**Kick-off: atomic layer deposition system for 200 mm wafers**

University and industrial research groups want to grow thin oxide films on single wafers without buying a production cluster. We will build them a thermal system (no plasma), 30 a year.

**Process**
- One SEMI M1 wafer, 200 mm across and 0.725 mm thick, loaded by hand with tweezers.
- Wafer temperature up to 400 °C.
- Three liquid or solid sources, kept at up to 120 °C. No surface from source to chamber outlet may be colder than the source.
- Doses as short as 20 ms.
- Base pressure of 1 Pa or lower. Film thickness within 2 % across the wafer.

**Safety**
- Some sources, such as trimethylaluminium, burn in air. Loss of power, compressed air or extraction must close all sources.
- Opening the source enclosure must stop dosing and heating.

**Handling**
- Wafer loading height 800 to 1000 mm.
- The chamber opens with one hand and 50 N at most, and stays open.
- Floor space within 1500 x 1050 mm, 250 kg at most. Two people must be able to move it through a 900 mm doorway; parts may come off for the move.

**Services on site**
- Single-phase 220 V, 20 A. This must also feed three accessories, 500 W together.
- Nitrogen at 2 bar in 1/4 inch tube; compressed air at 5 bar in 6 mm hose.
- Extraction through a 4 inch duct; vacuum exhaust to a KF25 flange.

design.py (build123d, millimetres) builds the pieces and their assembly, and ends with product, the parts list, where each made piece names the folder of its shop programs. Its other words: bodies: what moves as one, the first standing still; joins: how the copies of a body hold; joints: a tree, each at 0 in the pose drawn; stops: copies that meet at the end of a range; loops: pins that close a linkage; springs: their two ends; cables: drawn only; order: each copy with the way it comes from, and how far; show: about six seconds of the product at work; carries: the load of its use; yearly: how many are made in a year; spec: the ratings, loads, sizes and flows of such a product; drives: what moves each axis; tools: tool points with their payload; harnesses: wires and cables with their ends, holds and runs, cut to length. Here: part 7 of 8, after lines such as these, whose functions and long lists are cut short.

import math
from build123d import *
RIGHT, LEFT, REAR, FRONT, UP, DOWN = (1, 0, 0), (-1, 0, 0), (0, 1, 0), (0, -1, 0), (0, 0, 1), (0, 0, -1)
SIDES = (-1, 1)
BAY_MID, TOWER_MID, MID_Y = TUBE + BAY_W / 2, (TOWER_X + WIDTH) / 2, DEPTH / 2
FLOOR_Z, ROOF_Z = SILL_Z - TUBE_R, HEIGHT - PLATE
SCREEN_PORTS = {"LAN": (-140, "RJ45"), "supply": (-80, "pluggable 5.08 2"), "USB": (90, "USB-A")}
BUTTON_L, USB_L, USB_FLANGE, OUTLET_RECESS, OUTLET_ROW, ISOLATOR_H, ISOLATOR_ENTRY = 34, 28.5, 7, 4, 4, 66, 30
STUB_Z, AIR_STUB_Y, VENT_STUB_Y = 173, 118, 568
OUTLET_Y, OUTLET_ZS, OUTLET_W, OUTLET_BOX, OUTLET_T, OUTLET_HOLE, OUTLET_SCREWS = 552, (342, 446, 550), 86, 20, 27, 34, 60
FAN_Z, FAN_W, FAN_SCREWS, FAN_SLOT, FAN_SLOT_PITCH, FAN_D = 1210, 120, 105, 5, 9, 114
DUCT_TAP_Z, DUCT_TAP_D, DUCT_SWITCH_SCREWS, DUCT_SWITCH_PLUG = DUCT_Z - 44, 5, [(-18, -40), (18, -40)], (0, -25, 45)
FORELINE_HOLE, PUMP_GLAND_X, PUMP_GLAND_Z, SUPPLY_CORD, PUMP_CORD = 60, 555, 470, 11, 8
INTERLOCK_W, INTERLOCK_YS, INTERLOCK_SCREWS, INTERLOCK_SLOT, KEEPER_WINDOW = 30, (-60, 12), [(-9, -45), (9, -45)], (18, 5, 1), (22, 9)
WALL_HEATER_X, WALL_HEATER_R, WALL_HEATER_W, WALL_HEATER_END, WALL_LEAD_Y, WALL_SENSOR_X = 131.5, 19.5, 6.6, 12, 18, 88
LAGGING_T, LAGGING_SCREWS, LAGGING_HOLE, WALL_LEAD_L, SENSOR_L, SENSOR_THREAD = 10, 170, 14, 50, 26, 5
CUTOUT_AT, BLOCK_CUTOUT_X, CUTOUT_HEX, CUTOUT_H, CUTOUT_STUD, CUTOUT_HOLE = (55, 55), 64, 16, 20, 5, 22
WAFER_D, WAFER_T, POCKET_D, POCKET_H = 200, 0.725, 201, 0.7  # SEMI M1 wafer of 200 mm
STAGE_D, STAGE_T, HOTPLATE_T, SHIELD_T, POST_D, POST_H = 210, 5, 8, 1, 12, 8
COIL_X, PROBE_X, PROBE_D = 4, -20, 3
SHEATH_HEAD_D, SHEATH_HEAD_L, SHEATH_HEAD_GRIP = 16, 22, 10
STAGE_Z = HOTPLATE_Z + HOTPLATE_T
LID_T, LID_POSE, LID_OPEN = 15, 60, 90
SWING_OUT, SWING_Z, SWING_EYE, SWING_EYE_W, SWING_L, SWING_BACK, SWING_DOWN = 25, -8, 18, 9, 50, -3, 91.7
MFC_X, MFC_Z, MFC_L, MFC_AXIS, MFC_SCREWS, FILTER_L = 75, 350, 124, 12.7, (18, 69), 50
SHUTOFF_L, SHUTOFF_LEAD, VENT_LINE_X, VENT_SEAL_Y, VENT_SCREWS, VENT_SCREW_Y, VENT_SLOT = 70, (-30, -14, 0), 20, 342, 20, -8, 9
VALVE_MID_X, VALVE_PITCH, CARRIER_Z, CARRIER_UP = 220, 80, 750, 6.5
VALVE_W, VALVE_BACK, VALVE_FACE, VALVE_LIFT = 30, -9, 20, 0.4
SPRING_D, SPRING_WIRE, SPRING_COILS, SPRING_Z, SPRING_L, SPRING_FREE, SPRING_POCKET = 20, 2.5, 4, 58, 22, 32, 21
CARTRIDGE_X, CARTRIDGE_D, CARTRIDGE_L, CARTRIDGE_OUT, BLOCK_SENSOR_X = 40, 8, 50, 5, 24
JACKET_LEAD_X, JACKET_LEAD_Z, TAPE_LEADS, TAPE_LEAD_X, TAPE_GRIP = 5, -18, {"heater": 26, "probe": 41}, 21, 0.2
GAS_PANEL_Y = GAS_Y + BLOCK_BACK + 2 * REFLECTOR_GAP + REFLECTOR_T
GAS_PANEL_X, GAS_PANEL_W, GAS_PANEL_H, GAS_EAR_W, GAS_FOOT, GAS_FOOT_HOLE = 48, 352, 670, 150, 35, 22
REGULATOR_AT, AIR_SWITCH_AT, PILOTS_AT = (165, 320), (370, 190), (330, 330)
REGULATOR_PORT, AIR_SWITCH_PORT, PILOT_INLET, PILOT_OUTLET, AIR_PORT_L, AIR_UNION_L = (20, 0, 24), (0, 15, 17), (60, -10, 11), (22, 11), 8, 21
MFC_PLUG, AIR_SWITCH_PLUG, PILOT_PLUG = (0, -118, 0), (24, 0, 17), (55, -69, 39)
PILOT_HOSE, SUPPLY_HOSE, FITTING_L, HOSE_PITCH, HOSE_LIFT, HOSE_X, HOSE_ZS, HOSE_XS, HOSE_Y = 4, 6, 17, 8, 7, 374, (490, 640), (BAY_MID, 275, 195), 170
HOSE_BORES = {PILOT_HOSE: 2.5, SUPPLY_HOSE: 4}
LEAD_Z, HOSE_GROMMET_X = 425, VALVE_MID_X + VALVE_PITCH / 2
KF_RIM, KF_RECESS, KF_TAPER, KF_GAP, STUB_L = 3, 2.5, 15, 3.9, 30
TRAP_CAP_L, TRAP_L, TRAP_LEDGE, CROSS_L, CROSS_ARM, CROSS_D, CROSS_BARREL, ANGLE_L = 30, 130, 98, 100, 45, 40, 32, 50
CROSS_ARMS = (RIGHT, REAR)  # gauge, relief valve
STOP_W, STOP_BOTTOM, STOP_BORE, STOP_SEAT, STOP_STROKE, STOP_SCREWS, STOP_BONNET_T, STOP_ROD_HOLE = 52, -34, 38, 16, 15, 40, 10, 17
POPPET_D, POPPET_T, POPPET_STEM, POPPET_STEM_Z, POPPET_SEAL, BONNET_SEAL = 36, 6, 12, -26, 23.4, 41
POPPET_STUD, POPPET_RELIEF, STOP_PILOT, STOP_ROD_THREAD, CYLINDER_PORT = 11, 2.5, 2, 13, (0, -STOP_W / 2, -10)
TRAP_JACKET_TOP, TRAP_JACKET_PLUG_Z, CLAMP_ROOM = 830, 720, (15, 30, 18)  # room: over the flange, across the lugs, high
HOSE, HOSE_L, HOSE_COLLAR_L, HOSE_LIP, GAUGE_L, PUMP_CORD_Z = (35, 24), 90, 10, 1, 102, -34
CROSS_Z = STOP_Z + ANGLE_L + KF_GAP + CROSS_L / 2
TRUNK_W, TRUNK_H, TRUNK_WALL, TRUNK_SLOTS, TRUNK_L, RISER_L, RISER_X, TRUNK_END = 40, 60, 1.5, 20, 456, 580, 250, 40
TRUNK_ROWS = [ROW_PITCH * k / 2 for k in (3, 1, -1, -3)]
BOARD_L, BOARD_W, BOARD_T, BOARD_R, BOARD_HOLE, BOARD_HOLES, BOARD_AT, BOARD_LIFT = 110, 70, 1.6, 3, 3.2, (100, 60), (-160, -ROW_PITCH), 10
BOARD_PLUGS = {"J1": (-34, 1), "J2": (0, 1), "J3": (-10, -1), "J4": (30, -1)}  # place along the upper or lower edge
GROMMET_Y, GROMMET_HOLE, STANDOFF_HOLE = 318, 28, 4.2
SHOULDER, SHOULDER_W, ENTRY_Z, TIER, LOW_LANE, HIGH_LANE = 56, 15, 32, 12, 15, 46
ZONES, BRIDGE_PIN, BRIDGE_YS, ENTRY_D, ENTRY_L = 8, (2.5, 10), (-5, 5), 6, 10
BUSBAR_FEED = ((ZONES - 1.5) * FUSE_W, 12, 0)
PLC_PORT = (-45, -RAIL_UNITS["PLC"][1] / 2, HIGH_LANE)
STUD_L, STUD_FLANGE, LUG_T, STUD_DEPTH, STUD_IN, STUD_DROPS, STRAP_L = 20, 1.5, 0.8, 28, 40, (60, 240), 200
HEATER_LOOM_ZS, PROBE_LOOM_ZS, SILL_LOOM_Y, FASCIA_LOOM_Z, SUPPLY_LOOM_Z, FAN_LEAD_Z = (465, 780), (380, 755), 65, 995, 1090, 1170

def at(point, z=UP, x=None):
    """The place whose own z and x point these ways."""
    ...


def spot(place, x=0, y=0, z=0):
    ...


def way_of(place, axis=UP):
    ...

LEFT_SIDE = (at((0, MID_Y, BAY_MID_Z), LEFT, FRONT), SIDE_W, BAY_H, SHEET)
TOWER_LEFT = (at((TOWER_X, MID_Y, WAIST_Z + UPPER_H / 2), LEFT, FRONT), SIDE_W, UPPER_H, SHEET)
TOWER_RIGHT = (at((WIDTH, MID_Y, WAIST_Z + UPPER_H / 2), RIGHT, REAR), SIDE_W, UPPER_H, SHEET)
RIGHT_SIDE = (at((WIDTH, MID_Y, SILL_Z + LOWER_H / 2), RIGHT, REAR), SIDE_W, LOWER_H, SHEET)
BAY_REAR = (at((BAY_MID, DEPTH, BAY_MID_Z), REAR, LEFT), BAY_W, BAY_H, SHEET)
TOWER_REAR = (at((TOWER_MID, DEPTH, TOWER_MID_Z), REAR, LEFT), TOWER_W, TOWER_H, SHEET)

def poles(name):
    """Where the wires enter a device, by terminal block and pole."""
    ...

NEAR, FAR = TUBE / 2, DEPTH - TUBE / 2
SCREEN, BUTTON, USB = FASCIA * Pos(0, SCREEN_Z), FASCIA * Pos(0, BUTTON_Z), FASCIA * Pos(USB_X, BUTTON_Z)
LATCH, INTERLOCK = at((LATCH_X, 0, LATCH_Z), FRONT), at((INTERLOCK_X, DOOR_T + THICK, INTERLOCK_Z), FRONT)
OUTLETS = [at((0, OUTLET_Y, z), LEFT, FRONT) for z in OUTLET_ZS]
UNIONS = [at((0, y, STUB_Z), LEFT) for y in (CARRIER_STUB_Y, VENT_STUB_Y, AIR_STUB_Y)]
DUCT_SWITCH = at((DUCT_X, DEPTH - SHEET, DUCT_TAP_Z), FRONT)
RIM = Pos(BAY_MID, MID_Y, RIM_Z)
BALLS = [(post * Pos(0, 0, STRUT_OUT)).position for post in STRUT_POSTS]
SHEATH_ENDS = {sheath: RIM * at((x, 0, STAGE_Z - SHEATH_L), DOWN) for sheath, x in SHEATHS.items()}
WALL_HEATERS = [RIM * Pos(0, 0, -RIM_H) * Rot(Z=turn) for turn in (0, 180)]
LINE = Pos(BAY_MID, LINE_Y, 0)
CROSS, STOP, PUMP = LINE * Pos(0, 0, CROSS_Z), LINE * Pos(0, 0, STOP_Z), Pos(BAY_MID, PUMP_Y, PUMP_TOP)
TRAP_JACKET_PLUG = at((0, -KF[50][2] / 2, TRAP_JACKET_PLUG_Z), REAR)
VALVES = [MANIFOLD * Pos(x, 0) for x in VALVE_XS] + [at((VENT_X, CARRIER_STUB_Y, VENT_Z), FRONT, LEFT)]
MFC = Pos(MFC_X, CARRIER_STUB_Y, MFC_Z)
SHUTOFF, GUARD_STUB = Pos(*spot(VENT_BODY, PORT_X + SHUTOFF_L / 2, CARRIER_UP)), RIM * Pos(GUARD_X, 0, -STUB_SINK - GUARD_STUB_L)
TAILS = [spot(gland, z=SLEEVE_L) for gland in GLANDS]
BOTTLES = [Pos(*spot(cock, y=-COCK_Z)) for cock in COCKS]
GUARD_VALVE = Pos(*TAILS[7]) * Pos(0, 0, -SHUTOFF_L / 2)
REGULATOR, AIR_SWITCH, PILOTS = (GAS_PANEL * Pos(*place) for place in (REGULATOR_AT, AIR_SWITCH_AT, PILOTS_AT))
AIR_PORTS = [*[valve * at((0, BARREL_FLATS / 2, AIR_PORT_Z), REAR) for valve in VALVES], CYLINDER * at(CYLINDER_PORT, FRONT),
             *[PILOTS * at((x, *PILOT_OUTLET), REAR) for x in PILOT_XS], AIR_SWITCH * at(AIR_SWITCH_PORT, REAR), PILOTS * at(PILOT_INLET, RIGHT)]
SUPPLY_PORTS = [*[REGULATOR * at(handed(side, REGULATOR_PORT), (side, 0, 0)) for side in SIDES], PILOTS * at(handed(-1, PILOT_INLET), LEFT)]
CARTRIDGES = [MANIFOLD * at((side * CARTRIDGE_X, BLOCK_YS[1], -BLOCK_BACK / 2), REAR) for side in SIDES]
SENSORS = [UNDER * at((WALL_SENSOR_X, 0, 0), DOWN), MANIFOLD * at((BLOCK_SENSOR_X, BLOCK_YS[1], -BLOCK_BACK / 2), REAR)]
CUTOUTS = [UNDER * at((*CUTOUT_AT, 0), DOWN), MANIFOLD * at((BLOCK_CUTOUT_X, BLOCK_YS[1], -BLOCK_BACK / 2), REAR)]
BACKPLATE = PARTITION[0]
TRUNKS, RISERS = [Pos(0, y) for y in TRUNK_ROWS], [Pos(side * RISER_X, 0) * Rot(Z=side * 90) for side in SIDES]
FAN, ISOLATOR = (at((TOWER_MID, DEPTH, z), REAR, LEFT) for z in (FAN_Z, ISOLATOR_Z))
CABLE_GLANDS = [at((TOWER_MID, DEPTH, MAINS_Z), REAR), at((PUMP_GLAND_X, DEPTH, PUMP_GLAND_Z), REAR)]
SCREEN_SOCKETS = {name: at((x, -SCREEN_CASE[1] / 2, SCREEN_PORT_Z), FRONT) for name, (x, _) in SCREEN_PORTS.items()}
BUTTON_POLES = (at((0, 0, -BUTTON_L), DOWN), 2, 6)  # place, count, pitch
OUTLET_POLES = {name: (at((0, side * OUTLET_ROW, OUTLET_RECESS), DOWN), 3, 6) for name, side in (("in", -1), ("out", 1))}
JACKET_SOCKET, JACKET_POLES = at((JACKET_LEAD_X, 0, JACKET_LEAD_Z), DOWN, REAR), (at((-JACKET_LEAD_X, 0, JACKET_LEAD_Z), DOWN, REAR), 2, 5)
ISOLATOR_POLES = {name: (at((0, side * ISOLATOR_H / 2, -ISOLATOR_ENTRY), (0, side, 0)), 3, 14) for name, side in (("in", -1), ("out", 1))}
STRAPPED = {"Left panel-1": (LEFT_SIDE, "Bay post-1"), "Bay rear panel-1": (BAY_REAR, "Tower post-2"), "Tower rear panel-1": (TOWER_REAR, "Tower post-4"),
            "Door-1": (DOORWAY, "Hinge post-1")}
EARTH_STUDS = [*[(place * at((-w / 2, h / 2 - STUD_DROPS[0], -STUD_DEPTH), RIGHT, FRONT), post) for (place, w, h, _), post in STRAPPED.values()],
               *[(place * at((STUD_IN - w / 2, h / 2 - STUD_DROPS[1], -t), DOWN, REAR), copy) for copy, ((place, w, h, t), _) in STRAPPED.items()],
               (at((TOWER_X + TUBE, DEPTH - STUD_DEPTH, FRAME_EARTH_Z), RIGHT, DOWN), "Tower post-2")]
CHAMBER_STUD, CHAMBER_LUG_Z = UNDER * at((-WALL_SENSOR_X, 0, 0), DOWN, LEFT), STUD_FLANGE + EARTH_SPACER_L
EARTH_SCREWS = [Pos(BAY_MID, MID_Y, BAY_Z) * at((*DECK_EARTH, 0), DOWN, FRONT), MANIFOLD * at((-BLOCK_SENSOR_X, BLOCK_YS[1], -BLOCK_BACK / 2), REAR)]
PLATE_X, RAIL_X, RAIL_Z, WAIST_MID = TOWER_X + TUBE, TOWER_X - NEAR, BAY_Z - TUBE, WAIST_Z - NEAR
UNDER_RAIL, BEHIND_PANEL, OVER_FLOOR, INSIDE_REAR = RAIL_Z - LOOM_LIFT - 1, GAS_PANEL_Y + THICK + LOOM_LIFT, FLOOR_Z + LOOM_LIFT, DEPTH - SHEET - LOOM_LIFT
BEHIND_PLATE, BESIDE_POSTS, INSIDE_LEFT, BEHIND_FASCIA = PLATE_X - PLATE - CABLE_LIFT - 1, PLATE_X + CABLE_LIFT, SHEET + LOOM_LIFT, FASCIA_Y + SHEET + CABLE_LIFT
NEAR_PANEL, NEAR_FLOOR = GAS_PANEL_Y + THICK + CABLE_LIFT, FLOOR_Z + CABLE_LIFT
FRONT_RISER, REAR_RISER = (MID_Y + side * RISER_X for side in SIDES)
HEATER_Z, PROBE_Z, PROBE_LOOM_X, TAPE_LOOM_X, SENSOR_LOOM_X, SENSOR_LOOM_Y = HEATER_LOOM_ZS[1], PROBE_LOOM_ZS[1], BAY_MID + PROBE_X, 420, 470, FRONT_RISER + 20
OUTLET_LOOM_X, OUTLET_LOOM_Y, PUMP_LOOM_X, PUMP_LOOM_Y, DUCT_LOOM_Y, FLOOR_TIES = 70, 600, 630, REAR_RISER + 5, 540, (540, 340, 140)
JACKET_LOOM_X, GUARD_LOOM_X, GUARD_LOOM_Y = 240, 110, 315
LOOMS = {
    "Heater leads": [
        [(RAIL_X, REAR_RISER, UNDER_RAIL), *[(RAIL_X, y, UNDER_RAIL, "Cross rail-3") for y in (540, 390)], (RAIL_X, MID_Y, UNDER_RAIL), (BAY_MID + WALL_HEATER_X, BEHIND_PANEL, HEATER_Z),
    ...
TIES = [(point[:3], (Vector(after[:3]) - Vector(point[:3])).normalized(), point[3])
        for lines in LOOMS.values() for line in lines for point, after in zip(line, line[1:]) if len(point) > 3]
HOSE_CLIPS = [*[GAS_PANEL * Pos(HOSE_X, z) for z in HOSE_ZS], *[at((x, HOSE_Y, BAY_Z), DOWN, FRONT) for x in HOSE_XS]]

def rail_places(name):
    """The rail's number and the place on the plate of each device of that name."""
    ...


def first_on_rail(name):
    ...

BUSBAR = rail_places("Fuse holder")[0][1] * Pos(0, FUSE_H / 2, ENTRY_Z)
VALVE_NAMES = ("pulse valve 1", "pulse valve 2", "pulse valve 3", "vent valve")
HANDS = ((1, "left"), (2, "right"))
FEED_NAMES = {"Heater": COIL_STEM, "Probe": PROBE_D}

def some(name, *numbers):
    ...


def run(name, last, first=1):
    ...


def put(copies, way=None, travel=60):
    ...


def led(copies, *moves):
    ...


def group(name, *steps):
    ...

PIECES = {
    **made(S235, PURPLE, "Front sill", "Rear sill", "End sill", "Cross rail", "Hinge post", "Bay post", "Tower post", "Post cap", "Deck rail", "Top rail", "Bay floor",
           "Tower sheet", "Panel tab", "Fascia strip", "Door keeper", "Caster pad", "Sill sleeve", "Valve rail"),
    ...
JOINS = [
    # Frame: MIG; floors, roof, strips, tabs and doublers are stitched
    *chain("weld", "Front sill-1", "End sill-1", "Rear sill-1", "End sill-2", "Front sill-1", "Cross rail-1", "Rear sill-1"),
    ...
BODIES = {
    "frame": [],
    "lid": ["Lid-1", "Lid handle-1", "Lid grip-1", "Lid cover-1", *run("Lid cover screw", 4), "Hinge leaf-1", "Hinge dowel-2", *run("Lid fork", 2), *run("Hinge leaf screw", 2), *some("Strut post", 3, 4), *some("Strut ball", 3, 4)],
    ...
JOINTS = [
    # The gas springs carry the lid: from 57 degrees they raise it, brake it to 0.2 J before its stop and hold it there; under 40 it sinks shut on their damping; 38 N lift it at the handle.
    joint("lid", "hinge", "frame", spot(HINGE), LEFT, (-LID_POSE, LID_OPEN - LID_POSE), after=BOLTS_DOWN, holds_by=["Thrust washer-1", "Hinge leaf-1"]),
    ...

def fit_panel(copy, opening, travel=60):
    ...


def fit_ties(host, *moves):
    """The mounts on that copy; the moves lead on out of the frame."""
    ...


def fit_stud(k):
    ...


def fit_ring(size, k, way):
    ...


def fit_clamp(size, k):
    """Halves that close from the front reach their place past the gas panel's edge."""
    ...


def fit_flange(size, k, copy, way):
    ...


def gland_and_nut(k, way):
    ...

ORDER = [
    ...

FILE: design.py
    put(run("Swing bolt", 2), FRONT), put(run("Clevis pin", 2), LEFT), put(run("Clevis clip", 4), FRONT, 20),
    *[step for k in (1, 2) for step in (group(f"knob {k}", put(f"Clamp nut-{k}"), put(f"Clamp knob-{k}", UP)), put(f"@knob {k}", UP))],
    {"put": ["Lid grip-1"], "in_place": "wound"},

    # Vacuum line, from the top down
    *fit_flange(25, 1, "Trap cap-1", DOWN),
    group("trap", put("Trap pot-1"), put("Trap cartridge-1", UP, 110)), *fit_flange(50, 1, "@trap", DOWN),
    group("cross", put("Cross body-1"), *[put(f"KF16 stub-{k}", way) for k, way in enumerate(CROSS_ARMS, 2)]),
    *fit_flange(25, 2, "@cross", DOWN),
    group("stop valve", put("Stop valve body-1"), put("KF25 stub-1", UP), put("KF25 stub-2", REAR), put("KF16 stub-1", LEFT),
          group("poppet", put("Stop bonnet-1"), put("Stem bellows-1", UP), put("Poppet-1", UP), put(["Poppet seal-1", "Bonnet seal-1"], UP), put(run("Cylinder standoff", 4), DOWN),
                put(["Stop cylinder-1", "Stop rod-1"], DOWN)),
          put("@poppet", DOWN), put(run("Cylinder screw", 4), DOWN, 110), put("Air fitting-5", FRONT),
          group("guard line", put("Guard hose-1"), put("Guard adapter-1", RIGHT), put("Guard valve-1", UP), *gland_and_nut(8, UP), put("Seal gasket-7", UP)),
          *fit_flange(16, 1, "@guard line", LEFT)),
    *fit_ring(25, 3, DOWN), led("@stop valve", (0, 0, -30), (0, 60, 0), (-450, 0, 0)), *fit_clamp(25, 3),
    led("Valve bracket-1", (60, 0, 0), (0, 0, 100), (0, 300, 0)), put(run("Guide screw", 2), RIGHT, 20), led(run("Bracket bolt", 2), (0, -20, 0), (0, 0, 100), (0, 100, 0)),
    *fit_flange(16, 2, "Vacuum gauge-1", RIGHT), *fit_flange(16, 3, "Relief valve-1", REAR),
    group("vent line", put("Vent tube-1"), put("Gas filter-2", FRONT), *gland_and_nut(4, FRONT), put("Vent restrictor-1", FRONT), put("Union nut-2", LEFT)),
    led("@vent line", (0, 20, 0), (-150, 0, 0)),
    group("foreline", put("Foreline bellows-1"), put("Bellows collar-1", FRONT), put("Bellows collar-2", REAR), put("Foreline tube-1", FRONT), put("KF25 stub-3", FRONT),
          put("KF25 stub-4", REAR)),
    *fit_flange(25, 4, "@foreline", REAR),
    {"put": ["Trap jacket-1"], "in_place": "tied"},

    # Bottles
    *[step for k in (1, 2, 3) for step in (
        group(f"bottle {k}", put(f"Bottle-{k}"), put(f"Bottle base-{k}", DOWN), put(f"Bottle top-{k}", UP), put([f"Cock body-{k}", f"Cock plug-{k}"], UP),
              *gland_and_nut(k, UP), put(f"Seal gasket-{k}", UP)), led(f"@bottle {k}", (0, 0, -30), (0, -300, 0)))],
    {"put": run("Bottle jacket", 3), "in_place": "tied"}, {"put": run("Bottle strap", 3), "in_place": "tied"},

    # Door
    put("Door interlock-1", REAR, 700), put(run("Interlock screw", 2), FRONT),
    group("door", put("Door-1"), put([*run("Door doubler", 2), "Tongue pad-1"], REAR), *fit_stud(8), put(["Latch body-1", "Latch lever-1"], FRONT), put(run("Latch screw", 2), REAR),
          put("Interlock tongue-1", REAR), put(run("Tongue screw", 2), REAR), *[put([f"Frame leaf-{k}", f"Door leaf-{k}"], FRONT) for k in (1, 2)], put(run("Leaf screw", 8, 5), FRONT)),
    put("@door", FRONT), put(run("Leaf screw", 4), FRONT), put("Latch cam-1", REAR, 700), put("Cam screw-1", REAR, 700),

    # Panels
    group("left panel", put("Left panel-1"), *fit_stud(5), fit_ties("Left panel-1"), put(run("Outlet grommet", 3), LEFT),
          put([*run("Gas union", 2), "Air union-1", *run("Mains outlet", 3), "Rating plate-1"], LEFT), put([*run("Union lock nut", 3), *run("Outlet screw", 6)], RIGHT)),
    *fit_panel("@left panel", LEFT_SIDE),
    group("screen", put("Screen fascia-1"), put(["Touchscreen-1", "Screen glass-1", "Screen trim-1"], FRONT), put(run("Screen clip", 4), REAR), put(run("Screen screw", 4), REAR),
          put(["Button body-1", "Button cap-1"], FRONT), put(["Button nut-1", "USB socket-1"], REAR), put(run("USB screw", 2), FRONT), fit_ties("Screen fascia-1")),
    put("@screen", FRONT, 100), put(["Name strip-1", "Lower fascia-1"], FRONT), put(run("Fascia screw", 14), FRONT),
    group("tower rear", put("Tower rear panel-1"), *fit_stud(7), fit_ties("Tower rear panel-1"), put("Cabinet fan-1", FRONT), put("Isolator-1", FRONT),
          put([*run("Fan screw", 4), *run("Isolator screw", 4), "Supply cable gland-1"], REAR), put("Isolator handle-1", REAR), put("Cable gland nut-1", FRONT)),
    *fit_panel("@tower rear", TOWER_REAR, 100),
    group("bay rear", put("Bay rear panel-1"), put("Duct spigot-1", REAR), *fit_stud(6), put("Pump cable gland-1", REAR),
          put(["Cable gland nut-2", "Rear panel nut-1", *run("Hatch nut", 4), "Extraction switch-1"], FRONT), put(run("Extraction switch screw", 2), REAR),
          group("pipe clip", put("Pipe clip-1"), put("Pipe clip nut-1", FRONT)), put("@pipe clip", REAR)),
    *fit_panel("@bay rear", BAY_REAR, 100),

    # Shelf and pump
    put("Pump shelf-1", REAR), put(run("Shelf bolt", 4), REAR), put(run("Shelf nut", 4), FRONT, 20),
    group("pump", put("Vacuum pump-1"), put(run("Pump mount", 4), DOWN), *[led(some("Mount nut", k, k + 2), (0, 0, 20), (0, side * 60, 0)) for k, side in ((1, -1), (2, 1))],
          *fit_flange(25, 6, "Pump elbow-1", UP),
          group("exhaust", put("Exhaust pipe-1"), put("KF25 stub-5", DOWN), put("KF25 stub-6", LEFT)), *fit_flange(25, 7, "@exhaust", UP)),
    *fit_flange(25, 5, "@pump", REAR), put(run("Mount bolt", 4), DOWN), put("Pipe clip cap-1", REAR), put(run("Pipe clip screw", 2), REAR),
    led("Service hatch-1", (0, 20, 0), (0, 0, 400)), put(run("Hatch screw", 4), REAR, 20),

    # The tower is closed once its wiring is tested
    put([*run("Cross duct cover", 4), *run("Upright duct cover", 2)], RIGHT, 80),
    *fit_panel("Vent panel-1", TOWER_LEFT), *fit_panel("Vent panel-2", TOWER_RIGHT), *fit_panel("Right panel-1", RIGHT_SIDE),
    put("Wafer-1", UP, 30),
]


# Wiring. An end is named "copy" or "copy:terminal block", and is given by its words and its way to the loom

def squarely(start, to=None, **legs):
    """The way from start along one axis after another, each leg's first letter being its axis, and then straight to a point."""
    way = [list(start)]
    for axis, value in legs.items():
        way.append([value if name == axis[0] else old for name, old in zip("xyz", way[-1])])
    return way + [to] * bool(to)


def port(by, place, words=(), **legs):
    """An end that leaves along the place's z."""
    return dict(words, by=by, at=spot(place), out=way_of(place), row=way_of(place, RIGHT)), squarely(spot(place), **legs)


def lead(place, **legs):
    return port("lead", place, {"pitch": 2.4}, **legs)


def headed(name, **legs):
    """The wires leave the terminal head on a sheath's end."""
    return port("screw", SHEATH_ENDS[FEED_NAMES[name]] * Pos(0, 0, SHEATH_HEAD_L - SHEATH_HEAD_GRIP), {"drawn": f"{name} terminal head-1", "pitch": 2.4}, **legs)


def clamped(unit, entries, **legs):
    return port("ferrule", unit * entries[0], {"pitch": entries[2]}, **legs)


def lug(d, place, **legs):
    """A ring on the stud or screw that stands on the place; its wire leaves along x."""
    return {"by": f"ring M{d}", "at": spot(place), "out": way_of(place, RIGHT), "row": way_of(place)}, [spot(place), *squarely(spot(place, 24, 0, 2), **legs)]


def to_duct(x, y, z, side, lane):
    """From a place on the plate into the duct above or below it; neighbours pass side by side through every second slot."""
    _, shift, level = lane
    row = min((row for row in TRUNK_ROWS if (row - y) * side > 0), key=lambda row: abs(row - y))
    slot = (2 * round((x / TRUNK_SLOTS - 0.5) / 2) + 0.5) * TRUNK_SLOTS
    return [spot(BACKPLATE, *point) for point in ((x, y, z), (slot + (x - slot) / TRUNK_SLOTS, row - side * (TRUNK_W / 2 + 4), ENTRY_Z), (slot, row + shift, level))]


def end_of(name, lane):
    copy, _, terminals = name.partition(":")
    unit, _, number = copy.rpartition("-")
    if name in ENDS:
        words, way = ENDS[name]
        return {"on": copy, **words} if unit else words, way
    if unit == "Driver board":
        x, side = BOARD_PLUGS[terminals]
        return {"board": copy, "ref": terminals}, to_duct(BOARD_AT[0] + x, BOARD_AT[1] + side * BOARD_W / 2, BOARD_LIFT, side, lane)
    place, entries = rail_places(unit)[int(number) - 1][1], poles(unit)[terminals]
    middle = [sum(values) / len(entries) for values in zip(*entries.values())]
    side = math.copysign(1, middle[1])
    way = to_duct(*spot(place, *middle), side, lane)
    return {"on": copy, "by": "ferrule", "at": way[0], "out": [0, 0, side], "pins": {pole: spot(BACKPLATE * place, *entry) for pole, entry in entries.items()}}, way


def in_ducts(lane):
    """A lane is its upright duct's side, its shift from the ducts' middle and its height over the plate."""
    side, shift, level = lane
    x = side * RISER_X + shift
    return [[spot(BACKPLATE, x, end * GROMMET_Y, level) for end in SIDES], *[[spot(BACKPLATE, along, row + shift, level) for along in (x, -x)] for row in TRUNK_ROWS]]


def duct_of(way):
    """The duct that takes most of a way which lies mainly in ducts."""
    points = [Vector(a) + (Vector(b) - Vector(a)).normalized() * step for a, b in zip(way, way[1:]) for step in range(4, int(math.dist(a, b)), 5)]
    inside = {}
    for copy, place, length in zip([*run("Cross duct", 4), *run("Upright duct", 2)], TRUNKS + RISERS, 4 * [TRUNK_L] + 2 * [RISER_L]):
        floor = Plane(BACKPLATE * place)
        inside[copy] = sum(abs(point.X) < length / 2 and abs(point.Y) < TRUNK_W / 2 and 0 < point.Z < TRUNK_H for point in map(floor.to_local_coords, points))
    if 2 * sum(inside.values()) > len(points) + 2:
        return max(inside, key=inside.get)


def node(point):
    return tuple(round(value, 1) + 0.0 for value in tuple(point)[:3])


def lies_between(point, a, b):
    return math.dist(a, point) + math.dist(point, b) - math.dist(a, b) < 1e-3


def tree(lines, tips):
    """The neighbours of each point on lines that meet, without what leads to no tip."""
    lines = [[node(point) for point in line] for line in lines]
    points, links = {point for line in lines for point in line}, {}
    for a, b in (leg for line in lines for leg in zip(line, line[1:])):
        row = sorted((point for point in points if lies_between(point, a, b)), key=lambda point: math.dist(a, point))
        for here, there in zip(row, row[1:]):
            links.setdefault(here, set()).add(there)
            links.setdefault(there, set()).add(here)
    while spare := [point for point, near in links.items() if len(near) == 1 and point not in tips]:
        for point in spare:
            links[links.pop(point).pop()].remove(point)
    return links


def sprung_length(way):
    """A hose or thick cable cuts the corners of its way."""
    legs = [Vector(b) - Vector(a) for a, b in zip(way, way[1:])]
    return math.ceil(sum(leg.length for leg in legs) - sum(0.2 * min(a.length, b.length) * (1 - a.normalized().dot(b.normalized())) for a, b in zip(legs, legs[1:])))


def harness(name, after, wires=(), cables=(), lines=(), lane=None, strip=None, cover=None):
    """Its runs follow the loom of that name, the lines and the lane from end to end; wires are dressed along them and cut in place.
    A sleeve covers only the live wires outside the tower."""
    names = [*[pin.rpartition(".")[0] for wire in wires for pin in wire[1:3]], *[cable[key] for cable in cables for key in ("from", "to")]]
    ends = {end: (strip, [strip["at"]]) if end == "strip" else end_of(end, lane) for end in dict.fromkeys(names)}
    stops = {node(way[0]): end for end, (_, way) in ends.items()}
    links = tree([*LOOMS.get(name, []), *lines, *(in_ducts(lane) if lane else []), *[way for _, way in ends.values()], *[[point] for point in HOLDS]], stops)
    springy = any("hose" in cable["kind"] or cable["d"] >= PUMP_CORD for cable in cables)
    start, holds, runs = next(iter(stops)), {}, []
    ways = [[start, near] for near in sorted(links[start])]
    for way in ways:
        while way[-1] not in stops and way[-1] not in HOLDS and len(links[way[-1]]) == 2:
            way += links[way[-1]] - {way[-2]}
        last = way[-1]
        if last not in stops:
            stops[last] = f"{'hold' if last in HOLDS else 'branch'} {len(holds) + 1}"
            holds[stops[last]] = {**HOLDS.get(last, {}), "at": list(last), "along": list(node((Vector(last) - Vector(way[-2])).normalized()))}
        ways += [[last, near] for near in sorted(links[last] - {way[-2]})]
        free = springy and not (lane and all(point[0] > PLATE_X and abs(point[2] - spot(BACKPLATE)[2]) < RISER_L / 2 for point in way))
        laid = {} if free else {"in": duct} if (duct := duct_of(way)) else {"dressed": True}
        covered = cover and (cover != "sleeve" or min(point[0] for point in way) < PLATE_X and "earth" not in stops[last].lower())
        runs.append({"via": [stops[way[0]], sprung_length(way) * free, *map(list, way[1:-1]), stops[last]], **laid, **({"cover": cover} if covered else {})})
    return {"name": name, "after": after, "ends": {end: words for end, (words, _) in ends.items()}, "holds": holds, "runs": runs, "wires": list(wires), "cables": list(cables)}


def field_harness(name, after, lane, end, wires=(), cables=(), cores=None, cover=None):
    """Enters its upright duct at the upper or lower end; with cores, the cables lose their jackets there and go on as wires of that size."""
    side, shift, level = lane
    x, wires, cables = side * RISER_X + shift, list(wires), list(cables)
    entry = [spot(BACKPLATE, x, end * GROMMET_Y, level), LOOMS[name][0][0]]
    for k, cable in enumerate(cables):
        if cable["to"] == "strip":
            pins = range(len(wires) + 1, len(wires) + len(cable["cores"]) + 1)
            wires += [[net, f"strip.{pin}", to, f"{cores} {colour}", amps] for pin, (net, _, to, colour, amps) in zip(pins, cable["cores"])]
            cables[k] = {**cable, "cores": [[net, first, str(pin), colour, amps] for pin, (net, first, _, colour, amps) in zip(pins, cable["cores"])]}
    strip = {"by": "strip", "at": spot(BACKPLATE, x, end * (RISER_L / 2 - 4), level), "along": [0, 0, -end]}
    return harness(name, after, wires, cables, [entry], lane, strip, cover)


def cable(kind, d, start, end, *cores, **more):
    return {"kind": kind, "d": d, "from": start, "to": end, **({"cores": list(map(list, cores))} if cores else {}), **more}


def mains_cable(size, d, start, end, pins, circuit, amps, neutral="N"):
    return cable(f"3x{size} cable", d, start, end, *zip((f"L {circuit}", neutral, "PE"), "123", pins, ("brown", "blue", "green-yellow"), (amps, amps, 0)))


def supplied(terminal, unit, amps, size="0.5 mm2", pins="+-"):
    return [["+24V", f"{terminal}.+", f"{unit}.{pins[0]}", f"{size} red", amps], ["GND", f"{terminal}.-", f"{unit}.{pins[1]}", f"{size} black", amps]]


def hose(name, after, d, start, end, *points, of="PU"):
    way = [ENDS[start][1][0], *points, ENDS[end][1][0]]
    return harness(name, after, cables=[cable(f"{of} hose {d}x{HOSE_BORES[d]}", d, start, end)], lines=[way])


def pulse_hose(k):
    low, high, top, *far = (spot(clip, HOSE_PITCH * (2 - k), 0, HOSE_LIFT) for clip in HOSE_CLIPS)
    valve = spot(AIR_PORTS[k - 1])
    return hose(f"Pulse hose {k}", "@foreline", PILOT_HOSE, f"Air fitting-{k + 5}", f"Air fitting-{k}", spot(AIR_PORTS[k + 4], z=50), Vector(low) - (0, 0, 30), low, high,
                Vector(high) + (0, 0, 30), Vector(top) + (50, 0, -80), Vector(top) + (50, 0, 0), top, *[clip for clip in far if valve[0] < clip[0]], (valve[0], *top[1:]), spot(AIR_PORTS[k - 1], z=40), of="PTFE")

def past_panel(k):
    """From a pilot through the gas panel's grommet."""
    return [spot(AIR_PORTS[k - 1], z=32), *[(HOSE_GROMMET_X, GAS_PANEL_Y + y, LEAD_Z + z) for y, z in ((-45, -30), (-45, 0), (60, 0))]]


def strap(k, copy):
    studs = {f"Earth stud-{n}": EARTH_STUDS[n - 1][0] * Pos(0, 0, STUD_FLANGE) for n in (k, k + len(STRAPPED))}
    post, skin = studs
    bow = spot(studs[skin], (STUD_DROPS[1] - STUD_DROPS[0]) / 2, 0, 60)
    return {"name": f"{copy[:-2]} strap", "after": "Floor nut-1", "ends": {stud: {"on": stud, **lug(5, place)[0]} for stud, place in studs.items()},
            "runs": [[post, STRAP_L, bow, skin]], "wires": [["PE", f"{post}.1", f"{skin}.1", "2.5 mm2 flex green-yellow"]]}


HOLDS = {**{node(point): {"tie": f"Tie mount-{k}"} for k, (point, _, _) in enumerate(TIES, 1)},
         **{node(spot(clip, x, 0, HOSE_LIFT)): {"by": f"Hose clip-{k}"} for k, clip in enumerate(HOSE_CLIPS, 1) for x in (-HOSE_PITCH, 0, HOSE_PITCH)},
         **{node(spot(gland, z=20)): {"by": f"{name} cable gland-1"} for name, gland in zip(("Supply", "Pump"), CABLE_GLANDS)}}
OVER_PANEL, MAINS_LANE = FLOOR_Z + GAS_PANEL_H + 15, (1, 0, ENTRY_Z)
ENDS = {
    "Stage heater-1": headed("Heater", z=HEATER_Z - 10, to=(BAY_MID + COIL_X, BEHIND_PANEL, HEATER_Z)),
    **{f"Wall heater-{k}": lead(place * at((-WALL_HEATER_X, -WALL_LEAD_Y, -WALL_LEAD_L), DOWN), z=HEATER_Z, to=(x, BEHIND_PANEL, HEATER_Z))
       for k, (place, x) in enumerate(zip(WALL_HEATERS, (JACKET_LOOM_X, BAY_MID + WALL_HEATER_X)), 1)},
    "Cartridge heater-1": lead(CARTRIDGES[0] * Pos(0, 0, CARTRIDGE_OUT), z=OVER_PANEL, x=VALVE_MID_X, y=BEHIND_PANEL, z2=HEATER_Z),
    "Cartridge heater-2": lead(CARTRIDGES[1] * Pos(0, 0, CARTRIDGE_OUT), z=OVER_PANEL, y=BEHIND_PANEL, z2=HEATER_Z),
    "Wall cut-out-1": lead(CUTOUTS[0] * Pos(0, 0, CUTOUT_H), z=HEATER_Z, x=BAY_MID + WALL_HEATER_X, y=BEHIND_PANEL),
    "Manifold cut-out-1": lead(CUTOUTS[1] * Pos(0, 0, CUTOUT_H), z=OVER_PANEL, x=VALVE_MID_X + CARTRIDGE_X),
    "Trap jacket-1:heater": port("Mini-Fit 2x1", LINE * TRAP_JACKET_PLUG * JACKET_SOCKET, {"keyed": "numbered label"}, y=MID_Y, x=TAPE_LOOM_X, z=HEATER_Z, y2=BEHIND_PANEL),
    "Trap jacket-1:probe": clamped(LINE * TRAP_JACKET_PLUG, JACKET_POLES, y=MID_Y, to=(PROBE_LOOM_X, BEHIND_PANEL, TRAP_JACKET_PLUG_Z)),
    "Line heater-1:heater": lead(Pos(*TAILS[4]) * at((TAPE_LEAD_X, 0, TAPE_LEADS["heater"]), RIGHT), x=TAPE_LOOM_X, y=BEHIND_PANEL, z=HEATER_Z),
    "Line heater-1:probe": lead(Pos(*TAILS[4]) * at((TAPE_LEAD_X, 0, TAPE_LEADS["probe"]), RIGHT), x=BAY_MID + WALL_SENSOR_X, y=BEHIND_PANEL + 40, z=PROBE_Z),
    **{f"Bottle jacket-{k}:heater": port("Mini-Fit 2x1", bottle * JACKET_SOCKET, {"keyed": "numbered label"}, z=LEAD_Z, y=BEHIND_PANEL, z2=HEATER_LOOM_ZS[0])
       for k, bottle in enumerate(BOTTLES, 1)},
    **{f"Bottle jacket-{k}:probe": clamped(bottle, JACKET_POLES, z=LEAD_Z, y=BEHIND_PANEL, z2=PROBE_LOOM_ZS[0]) for k, bottle in enumerate(BOTTLES, 1)},
    "Stage probe-1": headed("Probe", z=PROBE_Z, y=BEHIND_PANEL),
    "Screw-in sensor-1": lead(SENSORS[0] * Pos(0, 0, SENSOR_L), z=PROBE_Z, y=BEHIND_PANEL),
    "Screw-in sensor-2": lead(SENSORS[1] * Pos(0, 0, SENSOR_L), z=OVER_PANEL + 16, y=305, x=PROBE_LOOM_X, z2=PROBE_Z),
    "Chamber earth stud-1": lug(5, CHAMBER_STUD * Pos(0, 0, CHAMBER_LUG_Z), z=HEATER_Z, to=(JACKET_LOOM_X, BEHIND_PANEL, HEATER_Z)),
    "Earth screw-1": lug(4, EARTH_SCREWS[0], z=HEATER_Z, x=BAY_MID + WALL_HEATER_X, y=BEHIND_PANEL),
    "Earth screw-2": lug(4, EARTH_SCREWS[1], z=OVER_PANEL),
    "Earth stud-9": lug(5, EARTH_STUDS[8][0] * Pos(0, 0, STUD_FLANGE), x=PLATE_X + ENTRY_Z, z=spot(BACKPLATE, y=7 * TRUNK_SLOTS)[2], y=REAR_RISER + TRUNK_W / 2, y2=REAR_RISER),
    "Fuse busbar-1": (port("ferrule", BACKPLATE * BUSBAR * at(BUSBAR_FEED, REAR))[0], to_duct(*spot(BUSBAR, *BUSBAR_FEED), 1, MAINS_LANE)),
    "Flow controller-1": port("D-sub 9", MFC * at(MFC_PLUG, FRONT, UP), y=SILL_LOOM_Y, z=OVER_FLOOR),
    "Pilot island-1": port("D-sub 9", PILOTS * at(PILOT_PLUG, RIGHT), x=SENSOR_LOOM_X, z=OVER_FLOOR),
    "Air switch-1": port("M8 4", AIR_SWITCH * at(AIR_SWITCH_PLUG, RIGHT), x=SENSOR_LOOM_X, z=OVER_FLOOR),
    "Vacuum gauge-1": port("M12 8", CROSS * at((CROSS_ARM + KF_GAP + GAUGE_L, 0, 0), RIGHT), x=BEHIND_PLATE),
    "Door interlock-1": lead(INTERLOCK * at((0, INTERLOCK_YS[0], -INTERLOCK_W / 2), FRONT), z=LEAD_Z, y=SENSOR_LOOM_Y, x=BEHIND_PLATE),
    "Guard valve-1": lead(GUARD_VALVE * at(SHUTOFF_LEAD, FRONT), y=NEAR_PANEL, x=GUARD_LOOM_X),
    "Extraction switch-1": port("M12 4", DUCT_SWITCH * Pos(*DUCT_SWITCH_PLUG), {"after": "@bay rear"}, y=DUCT_LOOM_Y, z=CROSS_Z, x=BEHIND_PLATE),
    "Carrier valve-1": lead(SHUTOFF * at(SHUTOFF_LEAD, FRONT), y=SILL_LOOM_Y + 40, to=(MFC_X, SILL_LOOM_Y, MFC_Z)),
    **{f"Mains outlet-{k}:{name}": clamped(place, row, x=OUTLET_LOOM_X) for k, place in enumerate(OUTLETS, 1) for name, row in OUTLET_POLES.items()},
    "Vacuum pump-1": lead(PUMP * Pos(PUMP_GLAND_X - BAY_MID, 0, PUMP_CORD_Z), z=PUMP_GLAND_Z, y=PUMP_LOOM_Y),
    "wall": port("open", CABLE_GLANDS[0] * at((0, 0, 120), DOWN), to=LOOMS["Supply cord"][0][0]),
    "Isolator-1:in": clamped(ISOLATOR, ISOLATOR_POLES["in"], to=LOOMS["Supply cord"][0][-1]),
    "Isolator-1:out": clamped(ISOLATOR, ISOLATOR_POLES["out"], z=SUPPLY_LOOM_Z),
    "Cabinet fan-1": lead(at((TOWER_MID - FAN_W / 2, FAR, FAN_LEAD_Z), LEFT), to=LOOMS["Tower wires"][1][-1]),
    "Button body-1": clamped(BUTTON, BUTTON_POLES, y=80, x=TOWER_MID - 30, to=LOOMS["Tower wires"][0][-1]),
    "Touchscreen-1:supply": port(SCREEN_PORTS["supply"][1], SCREEN * SCREEN_SOCKETS["supply"], z=FASCIA_LOOM_Z, y=BEHIND_FASCIA),
    "Touchscreen-1:LAN": port("RJ45", SCREEN * SCREEN_SOCKETS["LAN"], z=950, to=LOOMS["Ethernet"][0][0]),
    "PLC-1:LAN": port("RJ45", first_on_rail("PLC") * at(PLC_PORT, FRONT), z=spot(BACKPLATE, y=TRUNK_ROWS[3])[2], y=FRONT_RISER),
    "Touchscreen-1:USB": port("USB-A", SCREEN * SCREEN_SOCKETS["USB"], z=960, y=100),
    "USB socket-1": lead(USB * at((0, 0, -USB_L), DOWN), y=100, z=960, x=TOWER_MID + SCREEN_PORTS["USB"][0]),
    "Air union-1": port("fitting", UNIONS[2] * at((0, 0, -AIR_UNION_L), DOWN)),
    **{f"{name} fitting-{k}": port("fitting", place * Pos(0, 0, FITTING_L)) for name, places in (("Air", AIR_PORTS), ("Supply", SUPPLY_PORTS)) for k, place in enumerate(places, 1)},
}

HEAT_ZONES = [  # name, amps of each heater, heaters, thermocouple
    ("stage", 4.5, ["Stage heater-1"], "Stage probe-1"), ("wall", 1.4, run("Wall heater", 2), "Screw-in sensor-1"), ("manifold", 0.6, run("Cartridge heater", 2), "Screw-in sensor-2"),
    ("line", 0.3, ["Line heater-1:heater"], "Line heater-1:probe"), *[(f"bottle {k}", 0.3, [f"Bottle jacket-{k}:heater"], f"Bottle jacket-{k}:probe") for k in (1, 2, 3)],
    ("trap", 0.7, ["Trap jacket-1:heater"], "Trap jacket-1:probe")]
ZONE_CUTOUTS = {"wall": "Wall cut-out-1", "manifold": "Manifold cut-out-1"}
MAINS_WIRES = [  # one wire to a clamp
    *[[pole, f"Distribution terminal-{k}:lower.{clamp}", f"{unit}.{pole}", f"{size} mm2 {colour}", amps] for k, pole, colour in ((1, "L", "brown"), (2, "N", "blue"))
      for clamp, (unit, size, amps) in enumerate((("Circuit breaker-1:out", 6, 20), ("Contactor-1:in", 4, 10.4), ("Contactor-2:in", 4, 4)), 1)],
    ["L", "Distribution terminal-1:upper.1", "Fuse holder-9:in.L", "4 mm2 brown", 5], ["L", "Distribution terminal-1:upper.2", "Fuse holder-10:in.L", "4 mm2 brown", 0.6],
    ["L heaters", "Contactor-1:out.L", "Fuse busbar-1.1", "4 mm2 brown", 10.4], ["N heaters", "Contactor-1:out.N", "Mains terminal-8:panel.N", "4 mm2 blue", 10.4],
    *[wire for k, (zone, amps, heaters, _) in enumerate(HEAT_ZONES, 1) for wire in (
        [f"L fuse {k}", f"Fuse holder-{k}:out.L", f"Solid-state relay-{k}:power.line", "1 mm2 brown", amps * len(heaters)],
        [f"L {zone}", f"Solid-state relay-{k}:power.load", f"Mains terminal-{k}:panel.L", "1 mm2 brown", amps * len(heaters)])],
    ["L motor", "Contactor-2:out.L", "Motor breaker-1:in.L", "4 mm2 brown", 4], ["L pump", "Motor breaker-1:out.L", "Mains terminal-9:panel.L", "1.5 mm2 brown", 4],
    ["N pump", "Contactor-2:out.N", "Mains terminal-9:panel.N", "1.5 mm2 blue", 4],
    ["L outlets", "Fuse holder-9:out.L", "Mains terminal-10:panel.L", "1.5 mm2 brown", 5], ["N", "Distribution terminal-2:upper.1", "Mains terminal-10:panel.N", "1.5 mm2 blue", 5],
    ["L controls", "Fuse holder-10:out.L", "Power supply-1:in.L", "1 mm2 brown", 0.6], ["N", "Distribution terminal-2:upper.2", "Power supply-1:in.N", "1 mm2 blue", 0.6],
    ["PE", "Earth terminal-1:panel.PE", "Power supply-1:in.PE", "1 mm2 green-yellow"], ["PE", "Earth terminal-2:panel.PE", "Earth stud-9.1", "4 mm2 green-yellow"],
]
CHAIN_AMPS = 1.1  # five pilots, two contactors and the guard valve
CONTROL_WIRES = [
    *supplied("Sensor terminal-7:panel", "Power supply-1:out", 3.1, "1 mm2"),
    *[wire for k, (unit, amps) in enumerate((("PLC", 0.62), ("Analogue module", 0.1), ("Thermocouple module", 0.1), ("Temperature limiter", 0.13)), 1)
      for wire in supplied(f"Sensor terminal-{k}:panel", f"{unit}-1:supply", amps)],
    ["+24V_DOOR", "Distribution terminal-5:upper.2", "PLC-1:inputs.1", "0.5 mm2 white", 0.01], ["AIR", "Sensor terminal-2:panel.S", "PLC-1:inputs.2", "0.5 mm2 white", 0.01],
    ["+24V_ON", "Sensor terminal-3:panel.S", "Temperature limiter-1:contact.11", "0.5 mm2 red", CHAIN_AMPS],
    ["+24V_SAFE", "Temperature limiter-1:contact.14", "Driver board-1:J1.1", "0.5 mm2 red", CHAIN_AMPS], ["GND", "Sensor terminal-5:panel.-", "Driver board-1:J1.2", "0.5 mm2 black", CHAIN_AMPS],
    ["+24V_DUCT", "Sensor terminal-8:panel.S", "Sensor terminal-4:panel.S", "0.5 mm2 red", CHAIN_AMPS], ["CARRIER", "PLC-1:valves.8", "Sensor terminal-6:panel.S", "0.5 mm2 violet", 0.17],
    ["+24V_COILS", "Distribution terminal-3:upper.1", "PLC-1:inputs.3", "0.5 mm2 white", 0.01],
    *[[f"IN{k}", f"PLC-1:valves.{k}", f"Driver board-1:J2.{8 - k}", "0.5 mm2 violet", 0.01] for k in range(1, 8)],
    ["+24V_DOOR", "Distribution terminal-5:upper.1", "Contactor-1:coil.+", "0.75 mm2 red", 0.21], ["+24V_COILS", "Driver board-1:J4.3", "Contactor-2:coil.+", "0.75 mm2 red", 0.21],
    *[[f"OUT{k + 5}", f"Driver board-1:J4.{2 * k}", f"Contactor-{k}:coil.-", "0.75 mm2 violet", 0.21] for k in (1, 2)],
    ["+24V_COILS", "Driver board-1:J4.1", "Sensor terminal-5:panel.S", "0.5 mm2 red", 0.22],
    *[[f"HEAT{k}", f"PLC-1:heaters.{k}", f"Solid-state relay-{k}:input.+", "0.5 mm2 orange", 0.01] for k in range(1, ZONES + 1)],
    *[["GND", f"Solid-state relay-{k}:input.-", f"Solid-state relay-{k - 1}:input.-" if k > 1 else "Sensor terminal-6:panel.-", "0.5 mm2 black", 0.07] for k in range(1, ZONES + 1)],
]
BUS_WIRES = [[f"RS485_{pole}", f"{unit}-1:bus.{pole}", f"Analogue module-1:bus.{pole}", f"0.25 mm2 {colour}", 0.02]
             for unit in ("PLC", "Thermocouple module") for pole, colour in (("A", "white"), ("B", "grey"))]
HEATER_LEADS = [
    *[[f"L {zone}", f"Mains terminal-{k}:field.L", f"{ZONE_CUTOUTS[zone]}.1", "0.75 mm2 PTFE brown", amps * len(heaters)]
      for k, (zone, amps, heaters, _) in enumerate(HEAT_ZONES, 1) if zone in ZONE_CUTOUTS],
    *[wire for k, (zone, amps, heaters, _) in enumerate(HEAT_ZONES, 1) for heater, out, side in zip(heaters, (2, 3), ("field", "panel")) for wire in (
        [*((f"L {zone} cut-out", f"{ZONE_CUTOUTS[zone]}.{out}") if zone in ZONE_CUTOUTS else (f"L {zone}", f"Mains terminal-{k}:field.L")), f"{heater}.1", "0.75 mm2 PTFE brown", amps],
        ["N heaters", f"Mains terminal-{k}:{side}.N", f"{heater}.2", "0.75 mm2 PTFE blue", amps])],
    *[["PE", f"Mains terminal-{k}:field.PE", f"{end}.1", "1.5 mm2 PTFE green-yellow"] for k, end in enumerate(("Chamber earth stud-1", *run("Earth screw", 2)), 1)],
]
THERMOCOUPLES = [cable("2x0.22 screened thermocouple cable, type K", 3, probe, "strip",
                       (f"TC {zone} +", str(pin), channel + "+", "green", 0.001), (f"TC {zone} -", str(pin + 1), channel + "-", "white", 0.001))
                 for zone, probe, pin, channel in (*[(zone, probe, 1, f"Thermocouple module-1:probes.{k}") for k, (zone, _, _, probe) in enumerate(HEAT_ZONES, 1)],
                                                   ("limit", "Stage probe-1", 3, "Temperature limiter-1:probe."))]
SENSOR_CABLES = [
    cable("4x0.25 cable", 4.6, "Door interlock-1", "strip", ("+24V_COILS", "1", "Sensor terminal-5:field.S", "brown", 0.22), ("+24V_DOOR", "2", "Distribution terminal-5:lower.1", "white", 0.22),
          ("+24V_VACUUM", "3", "Distribution terminal-4:lower.2", "blue", 0.27), ("+24V_DOSE", "4", "Sensor terminal-1:field.S", "black", 0.27)),
    cable("3x0.25 cable", 4, "Air switch-1", "strip", ("+24V", "1", "Sensor terminal-2:field.+", "brown", 0.02), ("GND", "3", "Sensor terminal-2:field.-", "blue", 0.02),
          ("AIR", "4", "Sensor terminal-2:field.S", "black", 0.01)),  # the pins of IEC 60947-5-2
    cable("2x0.25 cable", 4, "Guard valve-1", "strip", ("+24V_VACUUM", "1", "Distribution terminal-4:lower.3", "brown", 0.17), ("GND", "2", "Sensor terminal-1:field.-", "blue", 0.17)),
    cable("2x0.25 cable", 4, "Extraction switch-1", "strip", ("+24V", "1", "Sensor terminal-8:field.+", "brown", CHAIN_AMPS), ("+24V_DUCT", "4", "Sensor terminal-8:field.S", "black", CHAIN_AMPS)),
    cable("2x0.25 cable", 4, "Carrier valve-1", "strip", ("CARRIER", "1", "Sensor terminal-6:field.S", "brown", 0.17), ("GND", "2", "Sensor terminal-8:field.-", "blue", 0.17)),
    cable("5x0.25 screened cable", 5, "Flow controller-1", "strip", ("+24V", "7", "Sensor terminal-6:field.+", "red", 0.21), ("GND", "4", "Sensor terminal-6:field.-", "black", 0.21),
          ("FLOW_SET", "3", "Analogue module-1:flow.set", "yellow", 0.01), ("FLOW", "2", "Analogue module-1:flow.read", "white", 0.01), ("AGND", "8", "Analogue module-1:flow.ground", "grey", 0.01)),
    cable("6x0.25 screened cable", 5.6, "Vacuum gauge-1", "strip", ("+24V", "1", "Sensor terminal-7:field.+", "brown", 0.05), ("GND", "3", "Sensor terminal-7:field.-", "blue", 0.05),
          ("PRESSURE", "4", "Analogue module-1:pressure.read", "black", 0.01), ("AGND", "2", "Analogue module-1:pressure.ground", "white", 0.01),
          ("+24V_COILS", "5", "Distribution terminal-3:lower.2", "grey", 0.44), ("+24V_VACUUM", "6", "Distribution terminal-4:lower.1", "pink", 0.44)),
    cable("7x0.25 cable", 5.4, "Pilot island-1", "strip", ("+24V_COILS", "9", "Distribution terminal-3:lower.3", "red", 0.18), ("+24V_DOSE", "8", "Sensor terminal-1:panel.S", "pink", 0.27),
          *[(f"OUT{k}", str(k), f"Driver board-1:J3.{k + 1}", colour, 0.09) for k, colour in enumerate(("white", "brown", "green", "yellow", "grey"), 1)]),
]
HARNESSES = [
    harness("Mains wires", "@controls", MAINS_WIRES, lane=MAINS_LANE),
    harness("Control wires", "Terminal bridge-1", CONTROL_WIRES, lane=(-1, 10, ENTRY_Z)),
    harness("Module bus", "Terminal bridge-1", BUS_WIRES, lane=(-1, -10, ENTRY_Z), cover="twisted"),
    field_harness("Heater leads", "Bottle strap-3", (1, 0, LOW_LANE), 1, HEATER_LEADS, cover="sleeve"),
    field_harness("Thermocouples", "Bottle strap-3", (-1, 0, LOW_LANE), 1, cables=THERMOCOUPLES, cores="0.22 mm2 PTFE"),
    field_harness("Sensor cables", "Interlock screw-1", (-1, 0, LOW_LANE), -1, cables=SENSOR_CABLES, cores="0.25 mm2",
                  wires=[["+24V_COILS", "Driver board-1:J3.1", "Distribution terminal-3:lower.1", "0.25 mm2 red", 0.63]]),
    field_harness("Outlet cable", "@left panel", (1, -5, HIGH_LANE), -1, cores="1.5 mm2", cables=[
        mains_cable(1.5, PUMP_CORD, "Mains outlet-1:in", "strip", [f"Mains terminal-10:field.{pole}" for pole in ("L", "N", "PE")], "outlets", 5)]),
    *[harness(f"Outlet link {k}", "Outlet screw-1", cables=[mains_cable(1.5, PUMP_CORD, f"Mains outlet-{k}:out", f"Mains outlet-{k + 1}:in", "123", "outlets", 5)],
              lines=[[(OUTLET_LOOM_X, OUTLET_Y, z) for z in OUTLET_ZS]]) for k in (1, 2)],
    field_harness("Pump cable", "Mount bolt-1", (1, 5, HIGH_LANE), -1, cores="1.5 mm2", cables=[
        mains_cable(1.5, PUMP_CORD, "Vacuum pump-1", "strip", [f"Mains terminal-9:field.{pole}" for pole in ("L", "N", "PE")], "pump", 4, "N pump")]),
    harness("Supply cord", "Cable gland nut-1", cables=[mains_cable(4, SUPPLY_CORD, "wall", "Isolator-1:in", "123", "supply", 20, "N supply")]),
    field_harness("Feed cable", "@tower rear", (1, -10, HIGH_LANE), 1, cores="4 mm2", cables=[
        mains_cable(4, SUPPLY_CORD, "Isolator-1:out", "strip", ("Circuit breaker-1:in.L", "Circuit breaker-1:in.N", "Earth terminal-2:field.PE"), "feed", 20, "N feed")]),
    field_harness("Tower wires", "@tower rear", (-1, -8, HIGH_LANE), 1, wires=[
        *supplied("Sensor terminal-4:field", "Touchscreen-1:supply", 0.75, pins="12"), *supplied("Sensor terminal-5:field", "Cabinet fan-1", 0.17, "0.25 mm2", "12"),
        ["+24V_DUCT", "Sensor terminal-4:field.S", "Button body-1.1", "0.5 mm2 red", CHAIN_AMPS], ["+24V_ON", "Sensor terminal-3:field.S", "Button body-1.2", "0.5 mm2 red", CHAIN_AMPS]]),
    harness("Ethernet", "@screen", cables=[cable("Cat6", 5, "Touchscreen-1:LAN", "PLC-1:LAN")]),
    harness("USB lead", "USB screw-1", cables=[cable("USB cable", 4, "USB socket-1", "Touchscreen-1:USB", amps=0.5)]),
    *[strap(k, copy) for k, copy in enumerate(STRAPPED, 1)],
    hose("Air supply hose", "@left panel", SUPPLY_HOSE, "Air union-1", "Supply fitting-1", (101, AIR_STUB_Y, STUB_Z), (101, 170, REGULATOR_AT[1]), spot(SUPPLY_PORTS[0], z=44)),
    hose("Regulated air hose", "Hose clip-1", SUPPLY_HOSE, "Supply fitting-2", "Supply fitting-3"),
    hose("Air switch hose", "Hose clip-1", PILOT_HOSE, "Air fitting-12", "Air fitting-11", spot(AIR_PORTS[11], z=50), spot(AIR_PORTS[11], -55, 0, 50), spot(AIR_PORTS[10], z=55)),
    *[pulse_hose(k) for k in (1, 2, 3)],
    hose("Vent hose", "@foreline", PILOT_HOSE, "Air fitting-9", "Air fitting-4", spot(AIR_PORTS[8], z=40), *[(x, HOSE_Y + 20, LEAD_Z - 20) for x in (HOSE_GROMMET_X, 110)],
         spot(AIR_PORTS[3], z=60)),
    hose("Stop hose", "@foreline", PILOT_HOSE, "Air fitting-10", "Air fitting-5", *past_panel(10), spot(AIR_PORTS[4], z=60), of="PTFE"),
]

product = {
    "name": "Thermal atomic layer deposition system, 200 mm",
    "yearly": 30,
    "pieces": PIECES,
    "bodies": BODIES,
    "joins": JOINS,
    "joints": JOINTS,
    "loops": [{"between": [f"{hand} strut rod", "lid"], "at": list(BALLS[k + 1]), "axis": list(RIGHT)} for k, hand in HANDS],
    "stops": [
        {"joint": "lid", "at": -LID_POSE, "between": ["Lid-1", "Chamber-1"]},
        {"joint": "lid", "at": LID_OPEN - LID_POSE, "between": ["Hinge leaf-1", "Hinge base-1"]},
        *[{"joint": f"{hand} bolt", "at": SWING_DOWN, "between": [f"Clamp knob-{k}", "Deck-1"]} for k, hand in HANDS],
        *[{"joint": f"{hand} bolt", "at": SWING_BACK, "between": [f"Swing bolt-{k}", f"Clevis-{k}"]} for k, hand in HANDS],
        {"joint": "door", "at": 0, "between": ["Door-1", "Door keeper-1"]},
        {"joint": "door", "at": 180, "between": ["Door leaf-1", "Frame leaf-1"]},
        *[{"joint": name, "at": 0, "between": [f"Diaphragm-{k}", f"Valve seat-{k}"]} for k, name in enumerate(VALVE_NAMES, 1)],
        *[{"joint": name, "at": VALVE_LIFT, "between": [f"Valve stem-{k}", f"Lift screw-{k}"]} for k, name in enumerate(VALVE_NAMES, 1)],
        {"joint": "stop valve", "at": 0, "between": ["Poppet-1", "Stop valve body-1"]},
        {"joint": "stop valve", "at": STOP_STROKE, "between": ["Stop rod-1", "Stop cylinder-1"]},
    ],
    "springs": [
        *[{"copy": f"Valve spring-{k}", "from": [name, spot(valve, z=SPRING_Z)], "to": ["frame", spot(valve, z=SPRING_Z + SPRING_L)]}
          for k, (name, valve) in enumerate(zip(VALVE_NAMES, VALVES), 1)],
        {"copy": "Stem bellows-1", "from": ["frame", spot(STOP, z=STOP_BOTTOM + STOP_PILOT)], "to": ["stop valve", spot(STOP, z=STOP_SEAT - POPPET_T)]},
    ],
    # Air at 0.5 MPa, 0.6 at most: 776 mm2 under a valve's piston; 1055 mm2 in the stop cylinder, less 280 N for its spring,
    # which seats the poppet with 220 N and 5 mm of stroke to spare. All five valves shut when air or current fails
    "drives": [
        *[{"joint": name, "by": [f"Valve bonnet-{k}", f"Valve piston-{k}"], "rated": 385, "peak": 465, "speed": 40, "brake": False} for k, name in enumerate(VALVE_NAMES, 1)],
        {"joint": "stop valve", "by": ["Stop cylinder-1", "Stop rod-1"], "rated": 245, "peak": 350, "speed": 60, "brake": False},
    ],
    "tools": [{"on": "Stage-1", "at": spot(RIM, z=STAGE_Z + STAGE_T - POCKET_H), "payload_kg": 0.5}],
    "carries": [{"on": ["Deck-1"], "newtons": 300}],
